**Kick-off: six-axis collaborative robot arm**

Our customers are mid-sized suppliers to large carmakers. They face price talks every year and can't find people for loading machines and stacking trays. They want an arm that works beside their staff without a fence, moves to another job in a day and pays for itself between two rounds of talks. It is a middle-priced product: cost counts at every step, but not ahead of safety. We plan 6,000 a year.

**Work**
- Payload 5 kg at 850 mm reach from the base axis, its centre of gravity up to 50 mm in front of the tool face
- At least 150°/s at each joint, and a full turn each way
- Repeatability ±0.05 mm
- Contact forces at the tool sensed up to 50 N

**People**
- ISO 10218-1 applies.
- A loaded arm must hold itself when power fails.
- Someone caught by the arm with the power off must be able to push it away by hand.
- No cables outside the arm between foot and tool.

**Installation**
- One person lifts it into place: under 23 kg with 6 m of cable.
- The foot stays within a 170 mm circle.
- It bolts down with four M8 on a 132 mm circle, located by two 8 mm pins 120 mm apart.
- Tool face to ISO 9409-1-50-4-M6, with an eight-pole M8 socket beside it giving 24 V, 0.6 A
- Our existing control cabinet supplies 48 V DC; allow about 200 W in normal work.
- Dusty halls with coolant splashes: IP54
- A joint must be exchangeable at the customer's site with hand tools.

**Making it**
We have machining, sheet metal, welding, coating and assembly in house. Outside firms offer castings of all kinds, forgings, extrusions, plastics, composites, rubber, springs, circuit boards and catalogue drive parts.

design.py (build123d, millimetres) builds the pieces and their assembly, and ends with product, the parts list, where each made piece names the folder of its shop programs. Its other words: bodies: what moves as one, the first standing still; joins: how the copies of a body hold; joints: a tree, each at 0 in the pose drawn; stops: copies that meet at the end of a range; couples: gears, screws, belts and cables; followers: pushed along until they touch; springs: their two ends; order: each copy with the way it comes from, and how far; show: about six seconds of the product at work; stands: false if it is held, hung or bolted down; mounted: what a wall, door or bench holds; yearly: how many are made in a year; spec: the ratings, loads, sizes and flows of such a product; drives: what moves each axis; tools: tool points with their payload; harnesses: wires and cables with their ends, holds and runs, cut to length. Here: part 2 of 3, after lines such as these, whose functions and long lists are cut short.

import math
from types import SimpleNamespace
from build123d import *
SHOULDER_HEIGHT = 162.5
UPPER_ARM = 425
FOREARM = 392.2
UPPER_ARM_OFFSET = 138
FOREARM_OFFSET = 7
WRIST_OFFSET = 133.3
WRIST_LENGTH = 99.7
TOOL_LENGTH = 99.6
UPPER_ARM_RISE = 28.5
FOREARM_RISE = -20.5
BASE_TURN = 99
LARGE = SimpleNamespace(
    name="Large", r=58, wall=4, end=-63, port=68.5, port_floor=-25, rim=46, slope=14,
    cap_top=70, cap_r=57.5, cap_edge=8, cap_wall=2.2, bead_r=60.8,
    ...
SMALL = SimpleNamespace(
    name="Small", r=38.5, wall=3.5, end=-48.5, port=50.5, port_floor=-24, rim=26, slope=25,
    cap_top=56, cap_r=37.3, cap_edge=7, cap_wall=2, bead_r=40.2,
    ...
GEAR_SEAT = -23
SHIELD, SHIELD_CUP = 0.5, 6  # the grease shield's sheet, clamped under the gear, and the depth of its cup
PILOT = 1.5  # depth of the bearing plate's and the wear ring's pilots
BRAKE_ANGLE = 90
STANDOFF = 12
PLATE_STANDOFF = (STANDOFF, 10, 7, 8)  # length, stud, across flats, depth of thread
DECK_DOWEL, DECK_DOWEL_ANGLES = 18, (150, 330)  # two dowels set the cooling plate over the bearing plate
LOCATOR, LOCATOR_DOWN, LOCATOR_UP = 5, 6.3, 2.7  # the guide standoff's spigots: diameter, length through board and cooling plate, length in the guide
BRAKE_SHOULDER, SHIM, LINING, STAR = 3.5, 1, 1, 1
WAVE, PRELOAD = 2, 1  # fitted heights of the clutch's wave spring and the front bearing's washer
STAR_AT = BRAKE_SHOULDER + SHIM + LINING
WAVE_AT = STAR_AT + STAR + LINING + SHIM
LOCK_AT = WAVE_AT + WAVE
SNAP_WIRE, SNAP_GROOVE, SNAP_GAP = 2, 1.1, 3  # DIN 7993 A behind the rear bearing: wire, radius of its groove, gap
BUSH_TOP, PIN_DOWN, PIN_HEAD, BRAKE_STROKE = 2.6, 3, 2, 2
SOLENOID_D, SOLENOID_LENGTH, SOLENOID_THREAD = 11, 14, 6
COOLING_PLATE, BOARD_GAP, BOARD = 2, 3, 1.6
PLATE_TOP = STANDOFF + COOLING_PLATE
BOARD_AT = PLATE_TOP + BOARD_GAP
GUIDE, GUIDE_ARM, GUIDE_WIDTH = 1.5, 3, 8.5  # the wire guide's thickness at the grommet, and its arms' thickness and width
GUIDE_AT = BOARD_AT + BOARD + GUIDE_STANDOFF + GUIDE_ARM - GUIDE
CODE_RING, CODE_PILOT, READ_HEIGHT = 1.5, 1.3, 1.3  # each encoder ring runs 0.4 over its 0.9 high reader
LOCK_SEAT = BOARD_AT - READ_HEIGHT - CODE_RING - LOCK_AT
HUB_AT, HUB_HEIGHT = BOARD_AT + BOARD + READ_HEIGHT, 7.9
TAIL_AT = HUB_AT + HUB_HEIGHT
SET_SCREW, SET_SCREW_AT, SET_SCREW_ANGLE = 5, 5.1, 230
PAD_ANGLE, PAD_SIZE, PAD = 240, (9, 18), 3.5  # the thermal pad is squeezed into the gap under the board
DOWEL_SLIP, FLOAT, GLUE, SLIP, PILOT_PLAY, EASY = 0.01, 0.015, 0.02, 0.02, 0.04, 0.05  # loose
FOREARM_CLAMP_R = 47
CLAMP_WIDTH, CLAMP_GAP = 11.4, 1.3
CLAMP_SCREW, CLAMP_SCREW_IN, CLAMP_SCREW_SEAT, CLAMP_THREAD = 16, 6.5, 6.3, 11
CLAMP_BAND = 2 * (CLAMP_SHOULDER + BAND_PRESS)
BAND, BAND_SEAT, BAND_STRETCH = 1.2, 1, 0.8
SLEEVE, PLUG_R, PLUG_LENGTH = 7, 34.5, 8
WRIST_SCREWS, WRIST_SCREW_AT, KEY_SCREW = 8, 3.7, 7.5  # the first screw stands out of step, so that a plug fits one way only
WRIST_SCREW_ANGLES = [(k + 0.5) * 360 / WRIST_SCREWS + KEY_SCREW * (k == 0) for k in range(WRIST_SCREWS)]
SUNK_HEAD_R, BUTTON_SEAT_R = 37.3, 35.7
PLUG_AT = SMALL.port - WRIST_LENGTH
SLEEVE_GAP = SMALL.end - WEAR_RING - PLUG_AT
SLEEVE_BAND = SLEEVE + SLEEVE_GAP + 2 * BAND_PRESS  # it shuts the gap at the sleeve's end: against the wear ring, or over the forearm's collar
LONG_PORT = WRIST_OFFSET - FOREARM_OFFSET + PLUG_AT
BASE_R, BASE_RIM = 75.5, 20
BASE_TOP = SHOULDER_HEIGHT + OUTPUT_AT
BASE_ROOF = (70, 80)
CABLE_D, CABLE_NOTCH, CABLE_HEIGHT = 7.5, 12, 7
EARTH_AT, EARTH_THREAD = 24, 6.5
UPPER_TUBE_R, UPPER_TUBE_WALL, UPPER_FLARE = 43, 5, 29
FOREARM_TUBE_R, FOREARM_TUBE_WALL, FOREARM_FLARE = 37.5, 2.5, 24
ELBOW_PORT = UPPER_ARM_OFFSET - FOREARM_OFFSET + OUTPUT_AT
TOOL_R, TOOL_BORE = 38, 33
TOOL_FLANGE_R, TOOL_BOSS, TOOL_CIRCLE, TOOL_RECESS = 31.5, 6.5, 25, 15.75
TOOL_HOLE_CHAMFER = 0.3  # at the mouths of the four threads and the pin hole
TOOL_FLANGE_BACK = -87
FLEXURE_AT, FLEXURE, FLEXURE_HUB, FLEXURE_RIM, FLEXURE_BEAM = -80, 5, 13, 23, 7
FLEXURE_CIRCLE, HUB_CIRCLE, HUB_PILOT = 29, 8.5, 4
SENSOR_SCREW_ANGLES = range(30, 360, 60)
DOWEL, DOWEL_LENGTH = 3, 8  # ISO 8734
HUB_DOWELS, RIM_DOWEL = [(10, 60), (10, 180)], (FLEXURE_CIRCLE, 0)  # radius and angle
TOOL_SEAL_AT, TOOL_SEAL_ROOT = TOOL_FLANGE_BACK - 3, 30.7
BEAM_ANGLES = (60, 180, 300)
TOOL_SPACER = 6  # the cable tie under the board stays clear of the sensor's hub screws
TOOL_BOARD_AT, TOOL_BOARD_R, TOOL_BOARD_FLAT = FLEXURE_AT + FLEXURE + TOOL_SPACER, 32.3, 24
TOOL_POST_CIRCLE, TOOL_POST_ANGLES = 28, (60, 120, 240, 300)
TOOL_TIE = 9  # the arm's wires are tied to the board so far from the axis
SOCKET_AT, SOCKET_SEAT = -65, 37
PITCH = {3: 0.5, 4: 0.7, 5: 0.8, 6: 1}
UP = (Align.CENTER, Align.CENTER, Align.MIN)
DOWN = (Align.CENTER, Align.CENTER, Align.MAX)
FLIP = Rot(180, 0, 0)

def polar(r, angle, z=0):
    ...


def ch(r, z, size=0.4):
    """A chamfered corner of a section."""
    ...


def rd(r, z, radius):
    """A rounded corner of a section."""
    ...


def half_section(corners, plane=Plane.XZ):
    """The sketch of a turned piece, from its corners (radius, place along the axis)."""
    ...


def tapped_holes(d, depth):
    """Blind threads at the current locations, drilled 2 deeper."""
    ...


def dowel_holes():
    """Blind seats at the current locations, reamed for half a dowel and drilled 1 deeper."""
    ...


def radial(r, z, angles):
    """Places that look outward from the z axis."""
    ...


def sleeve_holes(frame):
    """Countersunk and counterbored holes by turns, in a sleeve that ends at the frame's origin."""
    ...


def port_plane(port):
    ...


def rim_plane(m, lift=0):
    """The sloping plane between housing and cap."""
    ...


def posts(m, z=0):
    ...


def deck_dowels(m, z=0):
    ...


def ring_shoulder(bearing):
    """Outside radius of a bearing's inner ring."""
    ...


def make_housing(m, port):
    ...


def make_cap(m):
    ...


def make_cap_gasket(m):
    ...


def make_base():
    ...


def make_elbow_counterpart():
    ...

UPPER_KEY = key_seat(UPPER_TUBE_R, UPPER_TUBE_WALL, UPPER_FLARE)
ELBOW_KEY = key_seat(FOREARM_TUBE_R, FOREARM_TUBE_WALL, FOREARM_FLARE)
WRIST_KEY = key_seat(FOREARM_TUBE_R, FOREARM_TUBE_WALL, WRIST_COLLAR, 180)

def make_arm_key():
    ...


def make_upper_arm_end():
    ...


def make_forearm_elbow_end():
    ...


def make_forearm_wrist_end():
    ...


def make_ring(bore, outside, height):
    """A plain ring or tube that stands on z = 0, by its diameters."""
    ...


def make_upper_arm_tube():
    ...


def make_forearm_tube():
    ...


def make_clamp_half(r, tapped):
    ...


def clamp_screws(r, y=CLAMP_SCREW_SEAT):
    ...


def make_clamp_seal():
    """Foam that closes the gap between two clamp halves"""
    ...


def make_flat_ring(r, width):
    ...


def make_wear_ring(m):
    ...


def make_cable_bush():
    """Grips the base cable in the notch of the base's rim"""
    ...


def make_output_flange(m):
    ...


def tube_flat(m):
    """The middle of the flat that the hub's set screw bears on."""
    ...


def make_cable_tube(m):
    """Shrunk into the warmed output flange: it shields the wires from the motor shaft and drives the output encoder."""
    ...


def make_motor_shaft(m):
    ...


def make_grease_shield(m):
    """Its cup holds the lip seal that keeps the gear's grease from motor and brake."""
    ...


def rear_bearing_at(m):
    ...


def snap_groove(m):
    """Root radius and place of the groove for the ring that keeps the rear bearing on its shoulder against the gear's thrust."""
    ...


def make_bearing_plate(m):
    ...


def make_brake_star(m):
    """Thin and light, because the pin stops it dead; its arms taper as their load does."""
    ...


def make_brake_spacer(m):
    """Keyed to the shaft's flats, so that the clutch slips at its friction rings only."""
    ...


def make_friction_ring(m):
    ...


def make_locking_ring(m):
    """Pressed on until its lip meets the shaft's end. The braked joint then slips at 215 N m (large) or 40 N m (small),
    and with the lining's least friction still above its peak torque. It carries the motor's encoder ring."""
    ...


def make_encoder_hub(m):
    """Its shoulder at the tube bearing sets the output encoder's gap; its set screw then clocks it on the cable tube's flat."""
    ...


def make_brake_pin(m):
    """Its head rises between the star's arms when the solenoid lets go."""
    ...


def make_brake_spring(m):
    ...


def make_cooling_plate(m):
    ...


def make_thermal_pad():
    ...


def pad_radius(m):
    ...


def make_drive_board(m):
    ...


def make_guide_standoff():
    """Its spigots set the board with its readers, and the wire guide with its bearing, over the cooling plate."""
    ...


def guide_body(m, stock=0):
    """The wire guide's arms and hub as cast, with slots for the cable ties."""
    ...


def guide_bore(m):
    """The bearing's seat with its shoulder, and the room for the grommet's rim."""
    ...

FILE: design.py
def make_wire_guide(m):
    """A three-armed bridge over the board, with the cable tube's rear bearing below its grommet."""
    with BuildPart() as guide:
        add(guide_body(m))
        revolve(half_section([(0, TAIL_AT - GUIDE_AT), *guide_bore(m), (0, 0)]), Axis.Z, mode=Mode.SUBTRACT)
        Hole(m.grommet[0] / 2)
        with Locations(posts(m)):
            Hole(LOCATOR / 2)
    return guide.part


# ---------------------------------------------------------------- tool end


def make_tool_housing():
    end, gap_r, sleeve = TOOL_BOSS - TOOL_LENGTH, TOOL_FLANGE_R + 0.4, SMALL.r - BAND_SEAT
    with BuildPart() as housing:
        revolve(half_section([
            ch(gap_r, end, 0.6), ch(TOOL_R, end, 1.5), (TOOL_R, PLUG_AT - SLEEVE), (sleeve, PLUG_AT - SLEEVE), (sleeve, PLUG_AT),
            ch(PLUG_R, PLUG_AT), (PLUG_R, SMALL.nose), (TOOL_BORE, SMALL.nose), (TOOL_BORE, FLEXURE_AT), (FLEXURE_RIM + 1, FLEXURE_AT),
            (FLEXURE_RIM + 1, TOOL_FLANGE_BACK + 1), (gap_r, TOOL_FLANGE_BACK + 1)]), Axis.Z)
        sleeve_holes(Pos(0, 0, PLUG_AT))
        with Locations((0, 0, FLEXURE_AT)), PolarLocations(FLEXURE_CIRCLE, len(SENSOR_SCREW_ANGLES), SENSOR_SCREW_ANGLES[0]):
            Hole(1.5, 7)
        with Locations(polar(*RIM_DOWEL, FLEXURE_AT)):
            dowel_holes()
        with Locations(radial(SOCKET_SEAT, SOCKET_AT, [0])):  # M8 x 0.5 for the tool socket
            CounterBoreHole(4, 6, 0, 8)
    return housing.part


def make_tool_flange():
    face, groove = -TOOL_LENGTH, TOOL_SEAL_AT + 1
    with BuildPart() as flange:
        revolve(half_section([
            (0, face + 6), (TOOL_RECESS, face + 6), ch(TOOL_RECESS, face, 0.5), ch(TOOL_FLANGE_R, face, 0.5),
            (TOOL_FLANGE_R, groove - 2), (TOOL_SEAL_ROOT, groove - 2), (TOOL_SEAL_ROOT, groove), (TOOL_FLANGE_R, groove),
            ch(TOOL_FLANGE_R, TOOL_FLANGE_BACK), rd(FLEXURE_HUB, TOOL_FLANGE_BACK, 1), (FLEXURE_HUB, FLEXURE_AT),
            (HUB_PILOT - SLIP, FLEXURE_AT), ch(HUB_PILOT - SLIP, FLEXURE_AT + 3), (0, FLEXURE_AT + 3)]), Axis.Z)
        with Locations(Pos(0, 0, face) * Rot(180, 0, 0)):
            with PolarLocations(TOOL_CIRCLE, 4, 45):
                tapped_holes(6, 8)
                CounterSinkHole(3, 3 + TOOL_HOLE_CHAMFER, 1, 90)
            with Locations((TOOL_CIRCLE, 0)):
                CounterSinkHole(3, 3 + TOOL_HOLE_CHAMFER, 6, 90)
                Hole(2.9, 7)
        with Locations((0, 0, FLEXURE_AT)), PolarLocations(HUB_CIRCLE, len(SENSOR_SCREW_ANGLES), SENSOR_SCREW_ANGLES[0]):
            tapped_holes(4, 8.5)
        with Locations([polar(*dowel, FLEXURE_AT) for dowel in HUB_DOWELS]):
            dowel_holes()
    return flange.part


def make_force_flexure():
    """Three beams between hub and rim bend under the tool's load"""
    with BuildPart() as flexure:
        revolve(half_section([ch(HUB_PILOT, 0), ch(TOOL_BORE - EASY, 0, 0.5), ch(TOOL_BORE - EASY, FLEXURE), (HUB_PILOT, FLEXURE)]), Axis.Z)
        with BuildSketch() as windows:
            Circle(FLEXURE_RIM)
            Circle(FLEXURE_HUB, mode=Mode.SUBTRACT)
            with PolarLocations(FLEXURE_RIM, len(BEAM_ANGLES), BEAM_ANGLES[0]):
                Rectangle(2 * FLEXURE_RIM, FLEXURE_BEAM, mode=Mode.SUBTRACT)
            fillet([v for v in windows.vertices() if abs(v.Y) > 1], 3.5)
        extrude(amount=FLEXURE, mode=Mode.SUBTRACT)
        with PolarLocations(FLEXURE_CIRCLE, len(SENSOR_SCREW_ANGLES), SENSOR_SCREW_ANGLES[0]):
            Hole(1.7)
        with PolarLocations(HUB_CIRCLE, len(SENSOR_SCREW_ANGLES), SENSOR_SCREW_ANGLES[0]):
            Hole(2.25)
        with Locations(tool_posts()):
            Hole(1.5)
        with Locations(sensor_dowels()):
            Hole(DOWEL / 2 + DOWEL_SLIP)
    return flexure.part


def sensor_dowels(z=0):
    return [Pos(polar(*dowel, z)) for dowel in (*HUB_DOWELS, RIM_DOWEL)]


def tool_posts(z=0):
    return [Pos(polar(TOOL_POST_CIRCLE, a, z)) for a in TOOL_POST_ANGLES]


def make_tool_board():
    with BuildPart() as board:
        with BuildSketch():
            Circle(TOOL_BOARD_R)
            Rectangle(2 * TOOL_BOARD_FLAT, 3 * TOOL_BOARD_R, mode=Mode.INTERSECT)
            with Locations((0, -TOOL_TIE)), GridLocations(5, 1, 2, 1):  # slots for a cable tie
                SlotOverall(4.5, 2, rotation=90, mode=Mode.SUBTRACT)
        extrude(amount=BOARD)
        with Locations(tool_posts()):
            Hole(1.6)
    return board.part


# ---------------------------------------------------------------- bought parts


def race_radius(m):
    return m.spline_r + 2


def make_gear_outer_ring(m):
    """Outer ring of the gear's crossed roller bearing."""
    top, race = GEAR_SEAT - m.hat, race_radius(m) + 0.05
    middle = (top + m.gear_face) / 2
    with BuildPart() as ring:
        revolve(half_section([(race, m.gear_face), ch(m.gear_r - SLIP, m.gear_face, 0.2), (m.gear_r - SLIP, top), (race, top),
                              (race, middle + 2), (race + 2, middle), (race, middle - 2)]), Axis.Z)
        with PolarLocations(m.gear_circle, m.gear_screws):
            Hole(m.screw / 2 + 0.25, 60)
    return ring.part


def make_gear_inner_ring(m):
    top, race = GEAR_SEAT - m.hat, race_radius(m)
    middle = (top + m.gear_face) / 2
    with BuildPart() as ring:
        revolve(half_section([(m.flex_r + 1, m.gear_face), (race, m.gear_face), (race, middle - 2), (race + 2, middle),
                              (race, middle + 2), (race, top - 1), (m.flex_r + 1, top - 1)]), Axis.Z)
        with Locations((0, 0, m.gear_face)), PolarLocations(m.output_circle, m.gear_screws):
            Hole(m.screw / 2, 2.5 * m.screw)
    return ring.part


def make_flexspline(m):
    """The hat-shaped cup; its teeth aren't drawn."""
    with BuildPart() as hat:
        revolve(half_section([
            (m.flex_r - 0.6, m.spline_face + 1), (m.flex_r, m.spline_face + 1), (m.flex_r, GEAR_SEAT - 1.2), (race_radius(m), GEAR_SEAT - 1.2),
            (race_radius(m), GEAR_SEAT - m.hat), (m.gear_r - SLIP, GEAR_SEAT - m.hat), ch(m.gear_r - SLIP, GEAR_SEAT, 0.6),
            (race_radius(m), GEAR_SEAT), (race_radius(m), GEAR_SEAT - 0.6), (m.flex_r - 0.6, GEAR_SEAT - 0.6)]), Axis.Z)
        with PolarLocations(m.gear_circle, m.gear_screws):
            Hole(m.screw / 2 + 0.25, 60)
    return hat.part


def make_circular_spline(m):
    with BuildPart() as ring:
        revolve(half_section([(m.flex_r + 0.1, m.spline_face), ch(m.spline_r, m.spline_face, 0.5), (m.spline_r, m.gear_face),
                              (m.flex_r + 0.1, m.gear_face)]), Axis.Z)
        with PolarLocations(m.output_circle, m.gear_screws):
            Hole(m.screw / 2 + 0.25, 60)
    return ring.part


def make_wave_generator(m):
    bore, outside, low, high = m.rear[0] / 2, m.flex_r - 0.7, m.spline_face + 1, m.gear_face
    with BuildPart() as cam:
        revolve(half_section([(bore, low), (outside - 3.5, low), (outside - 3.5, low + 1), (outside - 1, low + 1), (outside - 1, low),
                              (outside, low), (outside, high), ch(bore, high)]), Axis.Z)
    return cam.part


def stator_slots(m):
    with BuildSketch(Plane.XY.offset(m.stack[0])) as slots:
        with PolarLocations((m.stator_r + m.stator_bore - 1.5) / 2, 18):
            Rectangle(m.stator_r - m.stator_bore - 3.5, m.stator_bore / 5)
    return slots.sketch


def make_stator(m):
    with BuildPart() as stack:
        revolve(half_section([(m.stator_bore, m.stack[0]), (m.stator_r, m.stack[0]), ch(m.stator_r, m.stack[1], 0.3), (m.stator_bore, m.stack[1])]), Axis.Z)
        extrude(stator_slots(m), m.stack[1] - m.stack[0], mode=Mode.SUBTRACT)
    return stack.part


def make_windings(m):
    inner, outer = m.stator_bore + 0.5, m.stator_r - 2
    with BuildPart() as windings:
        extrude(stator_slots(m), m.stack[1] - m.stack[0])
        for z, tip in ((m.stack[0], m.stack[0] - m.winding), (m.stack[1], m.stack[1] + m.winding)):
            revolve(half_section([(inner, z), (outer, z), ch(outer, tip, 0.5), ch(inner, tip, 1)]), Axis.Z)
    return windings.part


def make_rotor(m):
    outside = m.stator_bore - 0.6
    with BuildPart() as rotor:
        revolve(half_section([ch(m.rotor_bore, m.stack[0]), (outside, m.stack[0]), (outside, m.stack[1]), (m.rotor_bore, m.stack[1])]), Axis.Z)
        with PolarLocations(outside, 16):
            Box(3, 0.8, 50, mode=Mode.SUBTRACT)
    return rotor.part


def make_inner_ring(bearing):
    with BuildPart() as ring:
        r, outside, width = bearing[0] / 2, ring_shoulder(bearing), bearing[2]
        revolve(half_section([ch(r, 0, 0.3), (outside, 0), (outside, width), ch(r, width, 0.3)]), Axis.Z)
    return ring.part


def make_outer_ring(bearing):
    with BuildPart() as ring:
        r, inside, width = bearing[1] / 2, ring_shoulder(bearing) + 0.05, bearing[2]
        revolve(half_section([(inside, 0.3), (r - 1.2, 0.3), (r - 1.2, 0), ch(r, 0, 0.3), ch(r, width, 0.3), (r - 1.2, width),
                              (r - 1.2, width - 0.3), (inside, width - 0.3)]), Axis.Z)
    return ring.part


def make_snap_ring(m):
    with BuildPart() as ring:
        with BuildSketch(Plane.XZ), Locations((m.rear[0] / 2, 0)):
            Circle(SNAP_WIRE / 2)
        revolve(axis=Axis.Z, revolution_arc=360 - math.degrees(2 * SNAP_GAP / m.rear[0]))
    return ring.part


def make_shaft_seal(size):
    """Its lip looks to +z, toward the grease."""
    lip, outside, width = size[0] / 2, size[1] / 2, size[2]
    with BuildPart() as seal:
        revolve(half_section([(lip + 0.6, 0), (outside, 0), (outside, width - 0.8), (outside - 0.3, width), (outside - 1.3, width), (outside - 1.3, 1.2),
                              (lip + 1.4, 1.2), (lip + 1.1, width - 0.8), (lip + 0.5, width - 0.8), (lip, width - 1.6), (lip, width - 2.4)]), Axis.Z)
    return seal.part


def make_encoder_ring(m):
    bore, outside = m.code_ring[0] / 2, m.code_ring[1] / 2
    with BuildPart() as ring:
        revolve(half_section([ch(bore, 0, 0.3), (outside, 0), (outside, CODE_RING), ch(bore, CODE_RING, 0.3)]), Axis.Z)
    return ring.part


def make_wave_washer(bore, outside, sheet):
    """Four waves, at their working height."""
    swing = (PRELOAD - sheet) / 2
    rims = [Edge.make_spline([polar(d / 2, a, swing * (1 + math.cos(math.radians(4 * a)))) for a in range(0, 360, 9)], periodic=True)
            for d in (bore, outside)]
    with BuildPart() as washer:
        extrude(Face.make_surface_from_curves(*rims), sheet, dir=(0, 0, 1))
    return washer.part


def make_wave_spring(m):
    """Three turns of flat wire with 3.5 waves each, crest to crest at their working height."""
    turns, halves, steps = 3, 7, 4
    pitch = (WAVE + 0.03) / turns
    levels = [k // halves * pitch + k % 2 * (pitch - 0.03 - m.wave) for k in range(turns * halves)]
    heights = [(a + b + (a - b) * math.cos(math.pi * k / steps)) / 2 for a, b in zip(levels, levels[1:]) for k in range(steps)]
    rims = [Edge.make_spline([polar(d / 2, k * 360 / halves / steps, z) for k, z in enumerate(heights)]) for d in (m.shim[0] + 0.3, m.shim[1])]
    with BuildPart() as spring:
        extrude(Face.make_surface_from_curves(*rims), m.wave, dir=(0, 0, 1))
    return spring.part


def make_solenoid():
    with BuildPart() as frame:
        Cylinder(SOLENOID_D / 2, SOLENOID_LENGTH, align=UP)
        Cylinder(SOLENOID_THREAD / 2, 3, align=DOWN)
        Hole(1.05)
    return frame.part


def make_plunger():
    """Drawn switched on: its rod holds the brake pin down."""
    tip, collar = PIN_DOWN + PIN_HEAD - PLATE_TOP, -3 - BRAKE_STROKE
    with BuildPart() as plunger:
        revolve(half_section([(0, tip), (1.25, tip), (1.25, collar), (1, collar), (1, SOLENOID_LENGTH), (3, SOLENOID_LENGTH),
                              (3, SOLENOID_LENGTH + 1.5), (0, SOLENOID_LENGTH + 1.5)]), Axis.Z)
    return plunger.part


def make_grommet(m):
    hole, bore = m.grommet[0] / 2, m.grommet[1] / 2
    with BuildPart() as grommet:
        revolve(half_section([rd(bore, -1.5, 1), rd(hole + 1.5, -1.5, 1), (hole + 1.5, 0), (hole, 0), (hole, GUIDE), (hole + 1.5, GUIDE),
                              rd(hole + 1.5, GUIDE + 1.5, 1), rd(bore, GUIDE + 1.5, 1)]), Axis.Z)
    return grommet.part


def make_standoff(length, stud=6, flats=5.5, depth=6):
    undercut = 1.5 * PITCH[3]
    with BuildPart() as standoff:
        Cylinder(0.59 * flats, length, align=UP)
        chamfer(standoff.edges().filter_by(GeomType.CIRCLE), 0.08 * flats)
        with BuildSketch():
            RegularPolygon(flats / 2, 6, major_radius=False, rotation=30)
        extrude(amount=length, mode=Mode.INTERSECT)
        with Locations((0, 0, length)):
            Cylinder(1.5, depth, align=DOWN, mode=Mode.SUBTRACT)
        Cylinder(1.5 - 0.65 * PITCH[3], undercut, align=DOWN)
        with Locations((0, 0, -undercut)):
            Cylinder(1.5, stud - undercut, align=DOWN)
        chamfer(standoff.edges().group_by(Axis.Z)[0], 0.3)
    return standoff.part


def make_cap_screw(d, length):
    head, key = {3: (5.5, 2.5), 4: (7, 3), 5: (8.5, 4)}[d]
    with BuildPart() as screw:
        revolve(half_section([(0, -length), ch(d / 2, -length), (d / 2, 0), (head / 2, 0), ch(head / 2, d), (0, d)]), Axis.Z)
        with BuildSketch(Plane.XY.offset(d)):
            RegularPolygon(key / 2, 6, major_radius=False)
        extrude(amount=-d / 2, mode=Mode.SUBTRACT)
    return screw.part


def make_button_screw(length):
    with BuildPart() as screw:
        revolve(half_section([(0, -length), ch(1.5, -length), (1.5, 0), (2.85, 0), (2.85, 0.4), (2.3, 1.2), (1.4, 1.65), (0, 1.65)]), Axis.Z)
        with BuildSketch(Plane.XY.offset(1.65)):
            RegularPolygon(1, 6, major_radius=False)
        extrude(amount=-1.1, mode=Mode.SUBTRACT)
    return screw.part


def make_flanged_screw(length):
    with BuildPart() as screw:
        add(make_button_screw(length))
        Cylinder(3.45, 0.5, align=UP)
    return screw.part


def make_countersunk_screw(length):
    with BuildPart() as screw:
        revolve(half_section([(0, -length), ch(1.5, -length), (1.5, -1.25), (2.75, 0), (0, 0)]), Axis.Z)
        with BuildSketch():
            RegularPolygon(1, 6, major_radius=False)
        extrude(amount=-1, mode=Mode.SUBTRACT)
    return screw.part


def make_set_screw():
    with BuildPart() as screw:
        revolve(half_section([(0, 0), ch(1.5, 0, 0.5), ch(1.5, SET_SCREW, 0.2), (0, SET_SCREW)]), Axis.Z)
        with BuildSketch(Plane.XY.offset(SET_SCREW)):
            RegularPolygon(0.75, 6, major_radius=False)
        extrude(amount=-2, mode=Mode.SUBTRACT)
    return screw.part


def make_dowel(length=DOWEL_LENGTH):
    lead_in = 0.5
    with BuildPart() as dowel:
        with Locations((0, 0, lead_in)):
            Cylinder(DOWEL / 2, length - lead_in, align=UP)
        fillet(dowel.edges().sort_by(Axis.Z)[-1], 0.08 * DOWEL)
        Cone(DOWEL / 2 - lead_in * math.tan(math.radians(15)), DOWEL / 2, lead_in, align=UP)
    return dowel.part


def make_cable_gland():
    with BuildPart() as gland:
        revolve(half_section([(0, -6), (8, -6), (8, 0), (7.5, 0), rd(7.5, 21, 2.5), (0, 21)]), Axis.Z)
        for z, height in ((0, 5), (8, 9)):
            with BuildSketch(Plane.XY.offset(z)):
                RegularPolygon(9, 6, major_radius=False)
            extrude(amount=height)
        Hole(CABLE_D / 2)
    return gland.part


def make_tool_socket():
    """M8 socket with eight pins, IEC 61076-2-104."""
    with BuildPart() as socket:
        with Locations((0, 0, -6)):
            Cylinder(4, 15, align=UP)
        with BuildSketch():
            RegularPolygon(5, 6, major_radius=False)
        extrude(amount=2.5)
        with Locations((0, 0, 9)):
            Hole(2.9, 5)
        with Locations((0, 0, 4), *[polar(1.8, k * 360 / 7, 4) for k in range(7)]):
            Cylinder(0.3, 4, align=UP)
    return socket.part


def make_gauge_foil():
    with BuildPart() as foil:
        with BuildSketch():
            Circle(FLEXURE_RIM + 1.7)
            Circle(FLEXURE_RIM + 0.2, mode=Mode.SUBTRACT)
            with PolarLocations(FLEXURE_RIM - 4, len(BEAM_ANGLES), BEAM_ANGLES[0]):
                Rectangle(10, FLEXURE_BEAM - 1)
            with Locations((-FLEXURE_RIM - 4, 0)):
                Rectangle(7, 16)
        extrude(amount=0.2)
    return foil.part


def make_tool_seal():
    with BuildPart() as ring:
        Torus(TOOL_FLANGE_R - 0.25, 0.75)
    return ring.part


# ---------------------------------------------------------------- where everything stands


def frame(origin, z_dir, x_dir):
    return Plane(origin, x_dir, z_dir).location


X, Y, Z = Vector(1, 0, 0), Vector(0, 1, 0), Vector(0, 0, 1)
ALONG_UPPER_ARM, ALONG_FOREARM = X.rotate(Axis.Y, -UPPER_ARM_RISE), X.rotate(Axis.Y, -FOREARM_RISE)
AT_BASE = Z * SHOULDER_HEIGHT
AT_SHOULDER = AT_BASE - Y * UPPER_ARM_OFFSET
AT_ELBOW = AT_SHOULDER + ALONG_UPPER_ARM * UPPER_ARM
AT_COUNTERPART = AT_ELBOW + Y * (UPPER_ARM_OFFSET - FOREARM_OFFSET)
AT_WRIST_1 = AT_COUNTERPART + ALONG_FOREARM * FOREARM
AT_WRIST_2 = AT_WRIST_1 - Y * (WRIST_OFFSET - FOREARM_OFFSET)
AT_WRIST_3 = AT_WRIST_2 - X * WRIST_LENGTH

BASE = Rot(0, 0, BASE_TURN)
COUNTERPART = frame(AT_COUNTERPART, -Y, ALONG_FOREARM)
SIZES = [LARGE] * 3 + [SMALL] * 3
PORTS = [LARGE.port] * 3 + [SMALL.port, LONG_PORT, SMALL.port]
HOUSINGS = [frame(AT_BASE, Z, -Y), frame(AT_SHOULDER, -Y, ALONG_UPPER_ARM), frame(AT_ELBOW, -Y, -ALONG_UPPER_ARM),
            frame(AT_WRIST_1, Y, -ALONG_FOREARM), frame(AT_WRIST_2, X, Y), frame(AT_WRIST_3, Z, X)]
OUTPUTS = [Pos(AT_BASE) * BASE, frame(AT_SHOULDER, -Y, Z), frame(AT_ELBOW, -Y, ALONG_FOREARM),
           frame(AT_WRIST_1, Y, X), frame(AT_WRIST_2, X, Z), frame(AT_WRIST_3, Z, Y)]
SIDE_PORTS = [place * port_plane(port).location for place, port in zip(HOUSINGS, PORTS)]
TOOL = OUTPUTS[5]
CLAMPS = [BASE * Pos(0, 0, BASE_TOP), *SIDE_PORTS[:3], COUNTERPART * Pos(0, 0, ELBOW_PORT)]
FOREARM_CLAMP = COUNTERPART * port_plane(LARGE.port).location
ALL_CLAMPS = [*((place, LARGE.r) for place in CLAMPS), (FOREARM_CLAMP, FOREARM_CLAMP_R)]
SLEEVES = [*SIDE_PORTS[3:], TOOL * Pos(0, 0, PLUG_AT)]
ARM_KEYS = [SIDE_PORTS[1] * UPPER_KEY, SIDE_PORTS[2] * UPPER_KEY, FOREARM_CLAMP * ELBOW_KEY, SLEEVES[0] * WRIST_KEY]


def seats(m):
    """Where the pieces of a joint module stand in its frame; those not listed stand at its origin."""
    def above_deck(*heights):
        return [Pos(0, 0, m.deck + h) for h in heights]

    def at_brake(height):
        return [Pos(polar(m.pin_at, BRAKE_ANGLE, m.deck + height))]

    def screw_circle(r, z):
        return [Pos(polar(r, k * 360 / m.gear_screws, z)) * FLIP for k in range(m.gear_screws)]

    def cap_posts(length):
        return [Rot(0, 0, a) * Pos(m.cap_circle, 0, m.cap_post - length) for a in m.cap_posts if m.cap_posts[a] == length]

    return {
        "gear screw": screw_circle(m.gear_circle, m.gear_face),
        "output screw": screw_circle(m.output_circle, m.output_seat),
        "wear ring": [Pos(0, 0, m.end)],
        "seal": [Pos(0, 0, m.end + PILOT)],
        "inner seal": [Pos(0, 0, GEAR_SEAT - SHIELD_CUP + m.inner_seal[2]) * FLIP],
        "preload": [Pos(0, 0, m.spline_face - m.front[2] - PRELOAD)],
        "front": [Pos(0, 0, m.spline_face - m.front[2])],
        "rear": [Pos(0, 0, rear_bearing_at(m))],
        "snap ring": [Pos(0, 0, snap_groove(m)[1])],
        "tail": above_deck(TAIL_AT),
        "shim": above_deck(BRAKE_SHOULDER, WAVE_AT - SHIM),
        "lining": above_deck(STAR_AT - LINING, STAR_AT + STAR),
        "star": above_deck(STAR_AT),
        "wave": above_deck(WAVE_AT),
        "lock": above_deck(LOCK_AT),
        "motor ring": above_deck(LOCK_AT + LOCK_SEAT),
        "hub": above_deck(HUB_AT),
        "set screw": [tube_flat(m)],
        "bush": at_brake(BUSH_TOP - m.bush[2]),
        "spring": at_brake(0),
        "pin": at_brake(PIN_DOWN),
        "solenoid": at_brake(PLATE_TOP),
        "plate standoff": posts(m, m.deck),
        "deck dowel": deck_dowels(m, m.deck + PLATE_TOP - DECK_DOWEL),
        "cooling plate": above_deck(STANDOFF),
        "pad": [Rot(0, 0, PAD_ANGLE) * Pos(pad_radius(m), 0, m.deck + PLATE_TOP)],
        "spacer": posts(m, m.deck + PLATE_TOP),
        "board": above_deck(BOARD_AT),
        "guide standoff": posts(m, m.deck + BOARD_AT + BOARD),
        "guide": above_deck(GUIDE_AT),
        "guide screw": posts(m, m.deck + GUIDE_AT + GUIDE),
        "short post": cap_posts(min(m.cap_posts.values())),
        "long post": cap_posts(max(m.cap_posts.values())),
        "gasket": [rim_plane(m).location],
        "cap screw": [Pos(polar(m.cap_circle, a, m.cap_seat)) for a in m.cap_posts],
    }


def fitted(piece, size=None, seat=None, frames=HOUSINGS):
    """Copies of a piece in each joint of that size, or in all six."""
    return [place * local * piece for place, m in zip(frames, SIZES) if size in (None, m) for local in (seats(m)[seat] if seat else [Pos()])]


if __name__ == "__main__":
    small_housing, upper_arm_end = make_housing(SMALL, SMALL.port), make_upper_arm_end()
    plain_clamp, tapped_clamp = make_clamp_half(LARGE.r, False), make_clamp_half(LARGE.r, True)
    large_flat_ring, small_flat_ring = make_flat_ring(LARGE.r, CLAMP_BAND), make_flat_ring(SMALL.r, SLEEVE_BAND)
    clamp_screw, clamp_seal, arm_key, dowel = make_cap_screw(5, CLAMP_SCREW), make_clamp_seal(), make_arm_key(), make_dowel()
    button_screw, countersunk_screw = make_button_screw(6), make_countersunk_screw(8)
    rim_screw, hub_screw, tool_spacer, board_screw = make_cap_screw(3, 10), make_cap_screw(4, 12), make_ring(3.2, 6, TOOL_SPACER), make_button_screw(12)
    assembly = Compound(children=[
        BASE * make_base(),  # Base-1
        BASE * Pos(0, 0, BASE_ROOF[0]) * FLIP * make_cable_gland(),  # Cable gland-1
        BASE * Pos(BASE_R - 8.3, 0, CABLE_HEIGHT) * Rot(0, 90, 0) * make_cable_bush(),  # Cable bush-1
        BASE * Pos(EARTH_AT, 0, BASE_ROOF[1] + 0.8) * make_cap_screw(4, 6),  # Earth screw-1
        *fitted(make_housing(LARGE, LARGE.port), LARGE),  # Large housing
        *[HOUSINGS[k] * small_housing for k in (3, 5)],  # Small housing
        HOUSINGS[4] * make_housing(SMALL, LONG_PORT),  # Long small housing-1
        SIDE_PORTS[1] * Pos(0, 0, UPPER_FLARE) * make_upper_arm_tube(),  # Upper arm tube-1
        *[place * upper_arm_end for place in SIDE_PORTS[1:3]],  # Upper arm end
        COUNTERPART * make_elbow_counterpart(),  # Elbow counterpart-1
        FOREARM_CLAMP * make_forearm_elbow_end(),  # Forearm elbow end-1
        FOREARM_CLAMP * Pos(0, 0, FOREARM_FLARE) * make_forearm_tube(),  # Forearm tube-1
        SLEEVES[0] * make_forearm_wrist_end(),  # Forearm wrist end-1
        *[place * arm_key for place in ARM_KEYS],  # Arm key
        *[place * plain_clamp for place in CLAMPS],  # Plain clamp half
        *[place * FLIP * tapped_clamp for place in CLAMPS],  # Tapped clamp half
        FOREARM_CLAMP * make_clamp_half(FOREARM_CLAMP_R, False),  # Forearm plain clamp half-1
        FOREARM_CLAMP * FLIP * make_clamp_half(FOREARM_CLAMP_R, True),  # Forearm tapped clamp half-1
        *[place * seat * clamp_screw for place, r in ALL_CLAMPS for seat in clamp_screws(r)],  # Clamp screw
        *[place * seat * clamp_seal for place, r in ALL_CLAMPS for seat in clamp_screws(r, -CLAMP_GAP / 2)],  # Clamp seal
        *[place * large_flat_ring for place in CLAMPS],  # Large flat ring
        FOREARM_CLAMP * make_flat_ring(FOREARM_CLAMP_R, CLAMP_BAND),  # Forearm flat ring-1
        *[place * Pos(0, 0, (SLEEVE_GAP - SLEEVE) / 2) * small_flat_ring for place in SLEEVES],  # Small flat ring
        *[place * seat * countersunk_screw for place in SLEEVES for seat in radial(SUNK_HEAD_R, -WRIST_SCREW_AT, WRIST_SCREW_ANGLES[::2])],  # Wrist countersunk screw
        *[place * seat * button_screw for place in SLEEVES for seat in radial(BUTTON_SEAT_R, -WRIST_SCREW_AT, WRIST_SCREW_ANGLES[1::2])],  # Wrist screw
        *fitted(make_cap(LARGE), LARGE),  # Large cap
        *fitted(make_cap_gasket(LARGE), LARGE, "gasket"),  # Large cap gasket
        *fitted(make_button_screw(12), LARGE, "cap screw"),  # Large cap screw
        *fitted(make_standoff(min(LARGE.cap_posts.values())), LARGE, "short post"),  # Large short cap post
        *fitted(make_standoff(max(LARGE.cap_posts.values())), LARGE, "long post"),  # Large long cap post
        *fitted(make_gear_outer_ring(LARGE), LARGE),  # Large gear bearing outer ring
        *fitted(make_flexspline(LARGE), LARGE),  # Large flexspline
        *fitted(make_gear_inner_ring(LARGE), LARGE, frames=OUTPUTS),  # Large gear bearing inner ring
        *fitted(make_circular_spline(LARGE), LARGE, frames=OUTPUTS),  # Large circular spline
        *fitted(make_wave_generator(LARGE), LARGE),  # Large wave generator
        *fitted(make_cap_screw(LARGE.screw, 30), LARGE, "gear screw"),  # Large gear screw
        *fitted(make_shaft_seal(LARGE.seal), LARGE, "seal"),  # Large shaft seal
        *fitted(make_wear_ring(LARGE), LARGE, "wear ring"),  # Large wear ring

        *fitted(make_output_flange(LARGE), LARGE, frames=OUTPUTS),  # Large output flange
        *fitted(make_cap_screw(LARGE.screw, 25), LARGE, "output screw", OUTPUTS),  # Large output screw
        *fitted(make_cable_tube(LARGE), LARGE),  # Large cable tube
        *fitted(make_stator(LARGE), LARGE),  # Large stator
        *fitted(make_windings(LARGE), LARGE),  # Large windings
        *fitted(make_rotor(LARGE), LARGE),  # Large rotor
        *fitted(make_motor_shaft(LARGE), LARGE),  # Large motor shaft
        *fitted(make_grease_shield(LARGE), LARGE),  # Large grease shield
        *fitted(make_shaft_seal(LARGE.inner_seal), LARGE, "inner seal"),  # Large inner seal
        *fitted(make_wave_washer(*LARGE.preload), LARGE, "preload"),  # Large preload washer
        *fitted(make_inner_ring(LARGE.front), LARGE, "front"),  # Large front bearing inner ring
        *fitted(make_outer_ring(LARGE.front), LARGE, "front"),  # Large front bearing outer ring
        *fitted(make_inner_ring(LARGE.rear), LARGE, "rear"),  # Large rear bearing inner ring
        *fitted(make_outer_ring(LARGE.rear), LARGE, "rear"),  # Large rear bearing outer ring
        *fitted(make_snap_ring(LARGE), LARGE, "snap ring"),  # Large snap ring
        *fitted(make_inner_ring(LARGE.tail), LARGE, "tail"),  # Large tube bearing inner ring
        *fitted(make_outer_ring(LARGE.tail), LARGE, "tail"),  # Large tube bearing outer ring
        *fitted(make_bearing_plate(LARGE), LARGE),  # Large bearing plate
        *fitted(make_brake_spacer(LARGE), LARGE, "shim"),  # Large brake spacer
        *fitted(make_friction_ring(LARGE), LARGE, "lining"),  # Large friction ring
        *fitted(make_brake_star(LARGE), LARGE, "star"),  # Large brake star
        *fitted(make_wave_spring(LARGE), LARGE, "wave"),  # Large wave washer
        *fitted(make_locking_ring(LARGE), LARGE, "lock"),  # Large locking ring
        *fitted(make_ring(*LARGE.bush), LARGE, "bush"),  # Large brake bush
        *fitted(make_brake_spring(LARGE), LARGE, "spring"),  # Large brake spring
        *fitted(make_brake_pin(LARGE), LARGE, "pin"),  # Large brake pin
        *fitted(make_encoder_ring(LARGE), LARGE, "motor ring"),  # Large motor encoder ring
        *fitted(make_encoder_ring(LARGE), LARGE, "hub"),  # Large output encoder ring
        *fitted(make_encoder_hub(LARGE), LARGE, "hub"),  # Large encoder hub
        *fitted(make_cooling_plate(LARGE), LARGE, "cooling plate"),  # Large cooling plate
        *fitted(make_drive_board(LARGE), LARGE, "board"),  # Large drive board
        *fitted(make_wire_guide(LARGE), LARGE, "guide"),  # Large wire guide
        *fitted(make_grommet(LARGE), LARGE, "guide"),  # Large grommet
        *fitted(make_cap(SMALL), SMALL),  # Small cap
        *fitted(make_cap_gasket(SMALL), SMALL, "gasket"),  # Small cap gasket
        *fitted(make_button_screw(6), SMALL, "cap screw"),  # Small cap screw
        *fitted(make_standoff(min(SMALL.cap_posts.values())), SMALL, "short post"),  # Small short cap post
        *fitted(make_standoff(max(SMALL.cap_posts.values())), SMALL, "long post"),  # Small long cap post
        *fitted(make_gear_outer_ring(SMALL), SMALL),  # Small gear bearing outer ring
        *fitted(make_flexspline(SMALL), SMALL),  # Small flexspline
        *fitted(make_gear_inner_ring(SMALL), SMALL, frames=OUTPUTS),  # Small gear bearing inner ring
        *fitted(make_circular_spline(SMALL), SMALL, frames=OUTPUTS),  # Small circular spline
        *fitted(make_wave_generator(SMALL), SMALL),  # Small wave generator
        *fitted(make_cap_screw(SMALL.screw, 25), SMALL, "gear screw"),  # Small gear screw
        *fitted(make_shaft_seal(SMALL.seal), SMALL, "seal"),  # Small shaft seal
        *fitted(make_wear_ring(SMALL), SMALL, "wear ring"),  # Small wear ring
        *fitted(make_output_flange(SMALL), SMALL, frames=OUTPUTS),  # Small output flange
        *fitted(make_cap_screw(SMALL.screw, 16), SMALL, "output screw", OUTPUTS),  # Small output screw
        *fitted(make_cable_tube(SMALL), SMALL),  # Small cable tube
        *fitted(make_stator(SMALL), SMALL),  # Small stator
        *fitted(make_windings(SMALL), SMALL),  # Small windings
        *fitted(make_rotor(SMALL), SMALL),  # Small rotor
        *fitted(make_motor_shaft(SMALL), SMALL),  # Small motor shaft
        *fitted(make_grease_shield(SMALL), SMALL),  # Small grease shield
        *fitted(make_shaft_seal(SMALL.inner_seal), SMALL, "inner seal"),  # Small inner seal
        *fitted(make_wave_washer(*SMALL.preload), SMALL, "preload"),  # Small preload washer
        *fitted(make_inner_ring(SMALL.front), SMALL, "front"),  # Small front bearing inner ring
        *fitted(make_outer_ring(SMALL.front), SMALL, "front"),  # Small front bearing outer ring
        *fitted(make_inner_ring(SMALL.rear), SMALL, "rear"),  # Small rear bearing inner ring
        *fitted(make_outer_ring(SMALL.rear), SMALL, "rear"),  # Small rear bearing outer ring
        *fitted(make_snap_ring(SMALL), SMALL, "snap ring"),  # Small snap ring
        *fitted(make_inner_ring(SMALL.tail), SMALL, "tail"),  # Small tube bearing inner ring
        *fitted(make_outer_ring(SMALL.tail), SMALL, "tail"),  # Small tube bearing outer ring
        *fitted(make_bearing_plate(SMALL), SMALL),  # Small bearing plate
        *fitted(make_brake_spacer(SMALL), SMALL, "shim"),  # Small brake spacer
        *fitted(make_friction_ring(SMALL), SMALL, "lining"),  # Small friction ring
        *fitted(make_brake_star(SMALL), SMALL, "star"),  # Small brake star
        *fitted(make_wave_spring(SMALL), SMALL, "wave"),  # Small wave washer
        *fitted(make_locking_ring(SMALL), SMALL, "lock"),  # Small locking ring
        *fitted(make_ring(*SMALL.bush), SMALL, "bush"),  # Small brake bush
        *fitted(make_brake_spring(SMALL), SMALL, "spring"),  # Small brake spring
        *fitted(make_brake_pin(SMALL), SMALL, "pin"),  # Small brake pin
        *fitted(make_encoder_ring(SMALL), SMALL, "motor ring"),  # Small motor encoder ring
        *fitted(make_encoder_ring(SMALL), SMALL, "hub"),  # Small output encoder ring
        *fitted(make_encoder_hub(SMALL), SMALL, "hub"),  # Small encoder hub
        *fitted(make_cooling_plate(SMALL), SMALL, "cooling plate"),  # Small cooling plate
        *fitted(make_drive_board(SMALL), SMALL, "board"),  # Small drive board
        *fitted(make_wire_guide(SMALL), SMALL, "guide"),  # Small wire guide
        *fitted(make_grommet(SMALL), SMALL, "guide"),  # Small grommet
        *fitted(make_set_screw(), seat="set screw"),  # Hub set screw
        *fitted(make_solenoid(), seat="solenoid"),  # Brake solenoid
        *fitted(make_plunger(), seat="solenoid"),  # Solenoid plunger
        *fitted(make_standoff(*PLATE_STANDOFF), seat="plate standoff"),  # Plate standoff
        *fitted(make_dowel(DECK_DOWEL), seat="deck dowel"),  # Plate dowel
        *fitted(make_thermal_pad(), seat="pad"),  # Thermal pad
        *fitted(make_ring(5.2, 8, BOARD_GAP), seat="spacer"),  # Board spacer
        *fitted(make_guide_standoff(), seat="guide standoff"),  # Guide standoff
        *fitted(make_flanged_screw(30), seat="guide screw"),  # Guide screw
        TOOL * make_tool_housing(),  # Tool housing-1
        TOOL * make_tool_flange(),  # Tool flange-1
        TOOL * Pos(0, 0, TOOL_SEAL_AT) * make_tool_seal(),  # Tool seal-1
        TOOL * Pos(0, 0, FLEXURE_AT) * make_force_flexure(),  # Force sensor flexure-1
        *[TOOL * seat * dowel for seat in sensor_dowels(FLEXURE_AT - DOWEL_LENGTH / 2)],  # Sensor dowel
        TOOL * Pos(0, 0, FLEXURE_AT + FLEXURE) * make_gauge_foil(),  # Strain gauge foil-1
        *[TOOL * Pos(polar(FLEXURE_CIRCLE, a, FLEXURE_AT + FLEXURE)) * rim_screw for a in SENSOR_SCREW_ANGLES],  # Sensor rim screw
        *[TOOL * Pos(polar(HUB_CIRCLE, a, FLEXURE_AT + FLEXURE)) * hub_screw for a in SENSOR_SCREW_ANGLES],  # Sensor hub screw
        *[TOOL * seat * tool_spacer for seat in tool_posts(FLEXURE_AT + FLEXURE)],  # Tool spacer
        TOOL * Pos(0, 0, TOOL_BOARD_AT) * make_tool_board(),  # Tool board-1
        *[TOOL * seat * board_screw for seat in tool_posts(TOOL_BOARD_AT + BOARD)],  # Tool board screw
        TOOL * radial(SOCKET_SEAT, SOCKET_AT, [0])[0] * make_tool_socket(),  # Tool socket-1
    ])


# ---------------------------------------------------------------- pieces and their ratings

AXES = ["base", "shoulder", "elbow", "wrist 1", "wrist 2", "wrist 3"]
LINKS = ["foot", "shoulder link", "upper arm", "forearm", "wrist 1 link", "wrist 2 link", "tool"]
HOUSING_LINK = [1, 2, 2, 3, 4, 5]  # the first two housings turn with the link that they drive
OUTPUT_LINK = [0, 1, 3, 4, 5, 6]
CLAMP_LINK = [0, 1, 2, 2, 3, 3]
HOUSING_NAMES = ["Large housing-1", "Large housing-2", "Large housing-3", "Small housing-1", "Long small housing-1", "Small housing-2"]
ANGLES = [90 - BASE_TURN, UPPER_ARM_RISE - 90, FOREARM_RISE - UPPER_ARM_RISE, FOREARM_RISE + 180, 90, -90]
TRAVEL = 360  # the controller's range; beyond about 160 at the elbow, the wrist meets the base joint
RATIO = 101
# Rated: the lesser of the gear's average torque and the motor's through the gear at 80 %, less the seals' drag. Peak: the controller's limit.
RATINGS = {
    "Large": SimpleNamespace(
        rated=125, peak=150, screws=(30, 25, 12), bearings=("6805", "6806", "6705"), gear_grams=(480, 400, 150, 180, 140), motor_grams=(214, 134, 157),
        gear="strain wave reducer, high-torque hat type 25 with crossed roller bearing, 101 to 1, 140 N m average, 204 N m peak, 369 N m momentary",
        motor="frameless torque motor 76 x 20, bore 40, 48 V, 4000 rpm, 1.6 N m at 11.4 A, 4.5 N m peak, two leads a phase",
        wave="crest-to-crest wave spring 25.3 x 35 x 0.45, three turns, free height 5.4, 200 N at 2",
        preload="bearing preload washer 31 x 36.6 x 0.3, four waves, free height 1.7, 35 N at 1"),
    "Small": SimpleNamespace(
        rated=14, peak=28, screws=(25, 16, 6), bearings=("6803", "6704", "6702"), gear_grams=(155, 125, 45, 45, 28), motor_grams=(69, 43, 49),
        gear="strain wave reducer, high-torque hat type 14 with crossed roller bearing, 101 to 1, 14 N m average, 36 N m peak, 70 N m momentary",
        motor="frameless torque motor 50 x 14, bore 26, 48 V, 4000 rpm, 0.42 N m at 3 A, 1.2 N m peak",
        wave="crest-to-crest wave spring 17.3 x 24 x 0.25, three turns, free height 4.5, 55 N at 2",
        preload="bearing preload washer 21 x 25.6 x 0.2, four waves, free height 1.5, 20 N at 1"),
}
WROUGHT, STRONG, CAST, TOUGH = "aluminium 6061-T6", "aluminium 7075-T6", "aluminium A356", "alloy steel 42CrMo4"
GREY, BLUE, BRIGHT = "#85878a paint", "#a3c6de plastic", "aluminium"
SOLENOID = "tubular push solenoid 11 x 14, 12 V, 1.5 W, stroke 2, holds 3 N, pulls in with 2 N on a 50 ms pulse of four times its voltage"


def made(material, finish, *names):
    return {name: {"folder": name.lower().replace(" ", "_"), "material": material, "finish": finish} for name in names}


def bought(name, material, finish, grams, *threads):
    return {"bought": name, "material": material, "finish": finish, "grams": grams, **({"threads": list(threads)} if threads else {})}


def thread(male, d, start, length, pitch=None):
    return {"male": male, "d": d, "pitch": pitch or PITCH[d], "from": Vector(start), "to": Vector(start) + Z * length}


def standoff(length, stud=6, flats=5.5, depth=6):
    grams = round(0.00736 * flats**2 * length + 0.06 * (stud - depth), 2)
    return bought(f"male-female hexagon standoff M3 x {length} + {stud}, {flats} across flats, brass", "brass", "brass", grams,
                  thread(True, 3, (0, 0, -0.75), 0.75 - stud), thread(False, 3, (0, 0, length), -depth))


def module_pieces(m):
    n, rating = m.name, RATINGS[m.name]
    outer, inner, hat, spline, cam = rating.gear_grams
    stack, windings, rotor = rating.motor_grams
    output_threads = [thread(False, m.screw, polar(m.output_circle, k * 360 / m.gear_screws, m.gear_face), 2.5 * m.screw) for k in range(m.gear_screws)]
    code_ring = bought("absolute magnetic encoder ring {} x {} x 1.5, two nonius tracks of 32 and 31 pole pairs".format(*m.code_ring),
                       "bonded ferrite on a steel back", "dark grey", 7 if m is LARGE else 3.6)
    pieces = {
        **made("PC-ABS", BLUE, f"{n} cap"),
        **made("foam", "grey foam", f"{n} cap gasket"),
        **made("PTFE", "white plastic", f"{n} wear ring"),
        **made("stainless steel 304", "stainless steel", f"{n} grease shield"),
        **made(STRONG, BRIGHT, f"{n} output flange"),
        **made(WROUGHT, BRIGHT, f"{n} cable tube", f"{n} encoder hub"),
        **made(TOUGH, "steel", f"{n} motor shaft", f"{n} locking ring"),
        **made("steel C45", "grey phosphated steel", f"{n} brake star", f"{n} brake spacer"),
        **made("phenolic laminate", "brown plastic", f"{n} friction ring"),
        **made("bolt steel 23MnB4", "steel", f"{n} brake pin"),
        **made("spring steel", "steel", f"{n} brake spring"),
        **made("aluminium A380", BRIGHT, f"{n} bearing plate", f"{n} wire guide"),
        **made("aluminium 5052-H32", BRIGHT, f"{n} cooling plate"),
        **made("FR4", "green", f"{n} drive board"),
        f"{n} gear bearing outer ring": bought(rating.gear, "bearing steel", "bright steel", outer),
        f"{n} gear bearing inner ring": bought(rating.gear, "bearing steel", "bright steel", inner, *output_threads),
        f"{n} flexspline": bought(rating.gear, "alloy steel", "steel", hat),
        f"{n} circular spline": bought(rating.gear, "ductile iron", "grey steel", spline),
        f"{n} wave generator": bought(rating.gear, "alloy steel", "bright steel", cam),
        f"{n} stator": bought(rating.motor, "laminated silicon steel", "steel", stack),
        f"{n} windings": bought(rating.motor, "copper, potted", "copper", windings),
        f"{n} rotor": bought(rating.motor, "steel ring with neodymium magnets", "nickel", rotor),
        f"{n} shaft seal": bought("thin-section rotary shaft seal {} x {} x {}, NBR".format(*m.seal), "rubber NBR", "black rubber", 45 if m is LARGE else 10),
        f"{n} inner seal": bought("rotary shaft seal {} x {} x {}, NBR, without spring".format(*m.inner_seal), "rubber NBR", "black rubber", 3 if m is LARGE else 2),
        f"{n} brake bush": bought("solid bronze bush {} x {} x {}, CuSn8".format(*m.bush), "phosphor bronze", "bronze", 2.1 if m is LARGE else 0.85),
        f"{n} preload washer": {**bought(rating.preload, "spring steel", "blackened steel", 0.7 if m is LARGE else 0.26), "flexible": True},
        f"{n} wave washer": {**bought(rating.wave, "spring steel", "blackened steel", 5.1 if m is LARGE else 1.2), "flexible": True},
        f"{n} snap ring": bought(f"round wire snap ring DIN 7993 A{m.rear[0]}, on a shaft {m.rear[0]}, wire {SNAP_WIRE}", "spring steel", "blackened steel",
                                 2.2 if m is LARGE else 1.5),
        f"{n} motor encoder ring": code_ring,
        f"{n} output encoder ring": code_ring,
        f"{n} grommet": bought("rubber grommet {} x {} x 1.5".format(*m.grommet), "rubber", "black rubber", 0.6),
        f"{n} gear screw": {"bought": f"ISO4762 M{m.screw}x{rating.screws[0]}"},
        f"{n} output screw": {"bought": f"ISO4762 M{m.screw}x{rating.screws[1]}"},
        f"{n} cap screw": {"bought": f"ISO7380 M3x{rating.screws[2]}", "finish": "stainless steel"},
        f"{n} short cap post": standoff(min(m.cap_posts.values())),
        f"{n} long cap post": standoff(max(m.cap_posts.values())),
    }
    for where, number, size in zip(("front", "rear", "tube"), rating.bearings, (m.front, m.rear, m.tail)):
        grams = {"6702": 3.5, "6704": 6, "6705": 7, "6803": 8, "6805": 22, "6806": 26}[number]
        name = "sealed ball bearing {}, {} x {} x {}".format(number, *size)
        for ring, share in (("inner", 0.35), ("outer", 0.65)):
            pieces[f"{n} {where} bearing {ring} ring"] = bought(name, "bearing steel", "bright steel", round(grams * share, 1))
    return pieces


# Gear, output and clamp screws are of class 12.9, and all screws carry a locking patch; the foam is closed-cell EPDM
PIECES = {
    **made(WROUGHT, BRIGHT, "Base", "Upper arm tube", "Upper arm end", "Forearm tube", "Forearm elbow end", "Forearm wrist end", "Tool housing", "Tool flange"),
    **made(STRONG, BRIGHT, "Plain clamp half", "Tapped clamp half", "Forearm plain clamp half", "Forearm tapped clamp half", "Force sensor flexure"),
    **made(CAST, GREY, "Large housing", "Small housing", "Long small housing", "Elbow counterpart"),
    **made("rubber NBR", "black rubber", "Large flat ring", "Forearm flat ring", "Small flat ring", "Cable bush"),
    **made("foam", "black foam", "Clamp seal"),
    **made("silicone", "grey rubber", "Thermal pad"),
    **made("FR4", "green", "Tool board"),
    **made("brass C360", "brass", "Guide standoff"),
    **module_pieces(LARGE),
    **module_pieces(SMALL),
    "Cable gland": bought("brass cable gland M16 x 1.5, cable 5 to 9 mm, IP68", "brass", "nickel", 22, thread(True, 16, (0, 0, 0), -6, 1.5)),
    "Earth screw": {"bought": "ISO4762 M4x6"},
    "Clamp screw": {"bought": f"ISO4762 M5x{CLAMP_SCREW}"},
    "Wrist screw": {"bought": "ISO7380 M3x6"},
    "Wrist countersunk screw": bought("countersunk Torx screw ISO 14581 M3 x 8", "steel", "zinc steel", 0.5, thread(True, 3, (0, 0, -1.25), -6.75)),
    "Hub set screw": bought("flat point set screw ISO 4026 M3 x 5, with locking patch", "steel", "blackened steel", 0.2, thread(True, 3, (0, 0, 0), SET_SCREW)),
    "Arm key": bought("parallel key DIN6885 A 3 x 3 x 16, steel C45", "steel C45", "steel", 1.1),
    "Brake solenoid": bought(SOLENOID, "steel, copper", "zinc steel", 8, thread(True, SOLENOID_THREAD, (0, 0, 0), -3, 0.5)),
    "Solenoid plunger": bought(SOLENOID, "steel", "steel", 0.9),
    "Plate standoff": standoff(*PLATE_STANDOFF),
    "Plate dowel": bought(f"hardened dowel pin 3 m6 x {DECK_DOWEL}, steel, ISO 8734", "hardened steel, 60 HRC", "bright steel", 1),
    "Board spacer": bought("aluminium spacer 5.2 x 8 x 3, plain", "aluminium", BRIGHT, 0.24),
    "Guide screw": bought("flanged button head screw ISO 7380-2 M3 x 30", "steel", "zinc steel", 1.8, thread(True, 3, (0, 0, -12), -18)),
    "Tool seal": {"bought": "ORING 61x1.5"},
    "Strain gauge foil": bought("strain gauge foil, six full bridges of 1 kOhm, matched to aluminium", "polyimide", "#c8781e plastic", 0.2),
    "Sensor dowel": bought("hardened dowel pin 3 m6 x 8, steel, ISO 8734", "hardened steel, 60 HRC", "bright steel", 0.44),
    "Sensor rim screw": {"bought": "ISO4762 M3x10"},
    "Sensor hub screw": {"bought": "ISO4762 M4x12"},
    "Tool spacer": bought("aluminium spacer M3 x 6, plain", "aluminium", BRIGHT, 0.33),
    "Tool board screw": {"bought": "ISO7380 M3x12"},
    "Tool socket": bought("circular connector M8 A, 8 pins, panel, front mount, 30 V, 1.5 A", "brass", "nickel", 6, thread(True, 8, (0, 0, 0), -6, 0.5)),
}

# ---------------------------------------------------------------- bodies, joins and order

bodies = {link: [] for link in LINKS}
joins, joints, inner_joints, couples, followers, drives, stops, springs, order = ([] for _ in range(9))


def copies(name, k, count=1):
    """The k-th set of so many copies."""
    return [f"{name}-{k * count + i + 1}" for i in range(count)]


def of_joint(k, name, count=1):
    """Joint k's copies of a piece; names in small letters come in two sizes."""
    return copies(name, k, count) if name[0].isupper() else copies(f"{SIZES[k].name} {name}", k % 3, count)


def point(place, *at):
    return (place * Pos(*at)).position


def way(place, *direction):
    return point(place, *direction) - place.position


def put(names, direction, travel):
    return {"put": [names] if isinstance(names, str) else names, "from": direction, "travel": travel}


def cap_post_copies(k):
    return of_joint(k, "short cap post", 2) + of_joint(k, "long cap post", len(SIZES[k].cap_posts) - 2)
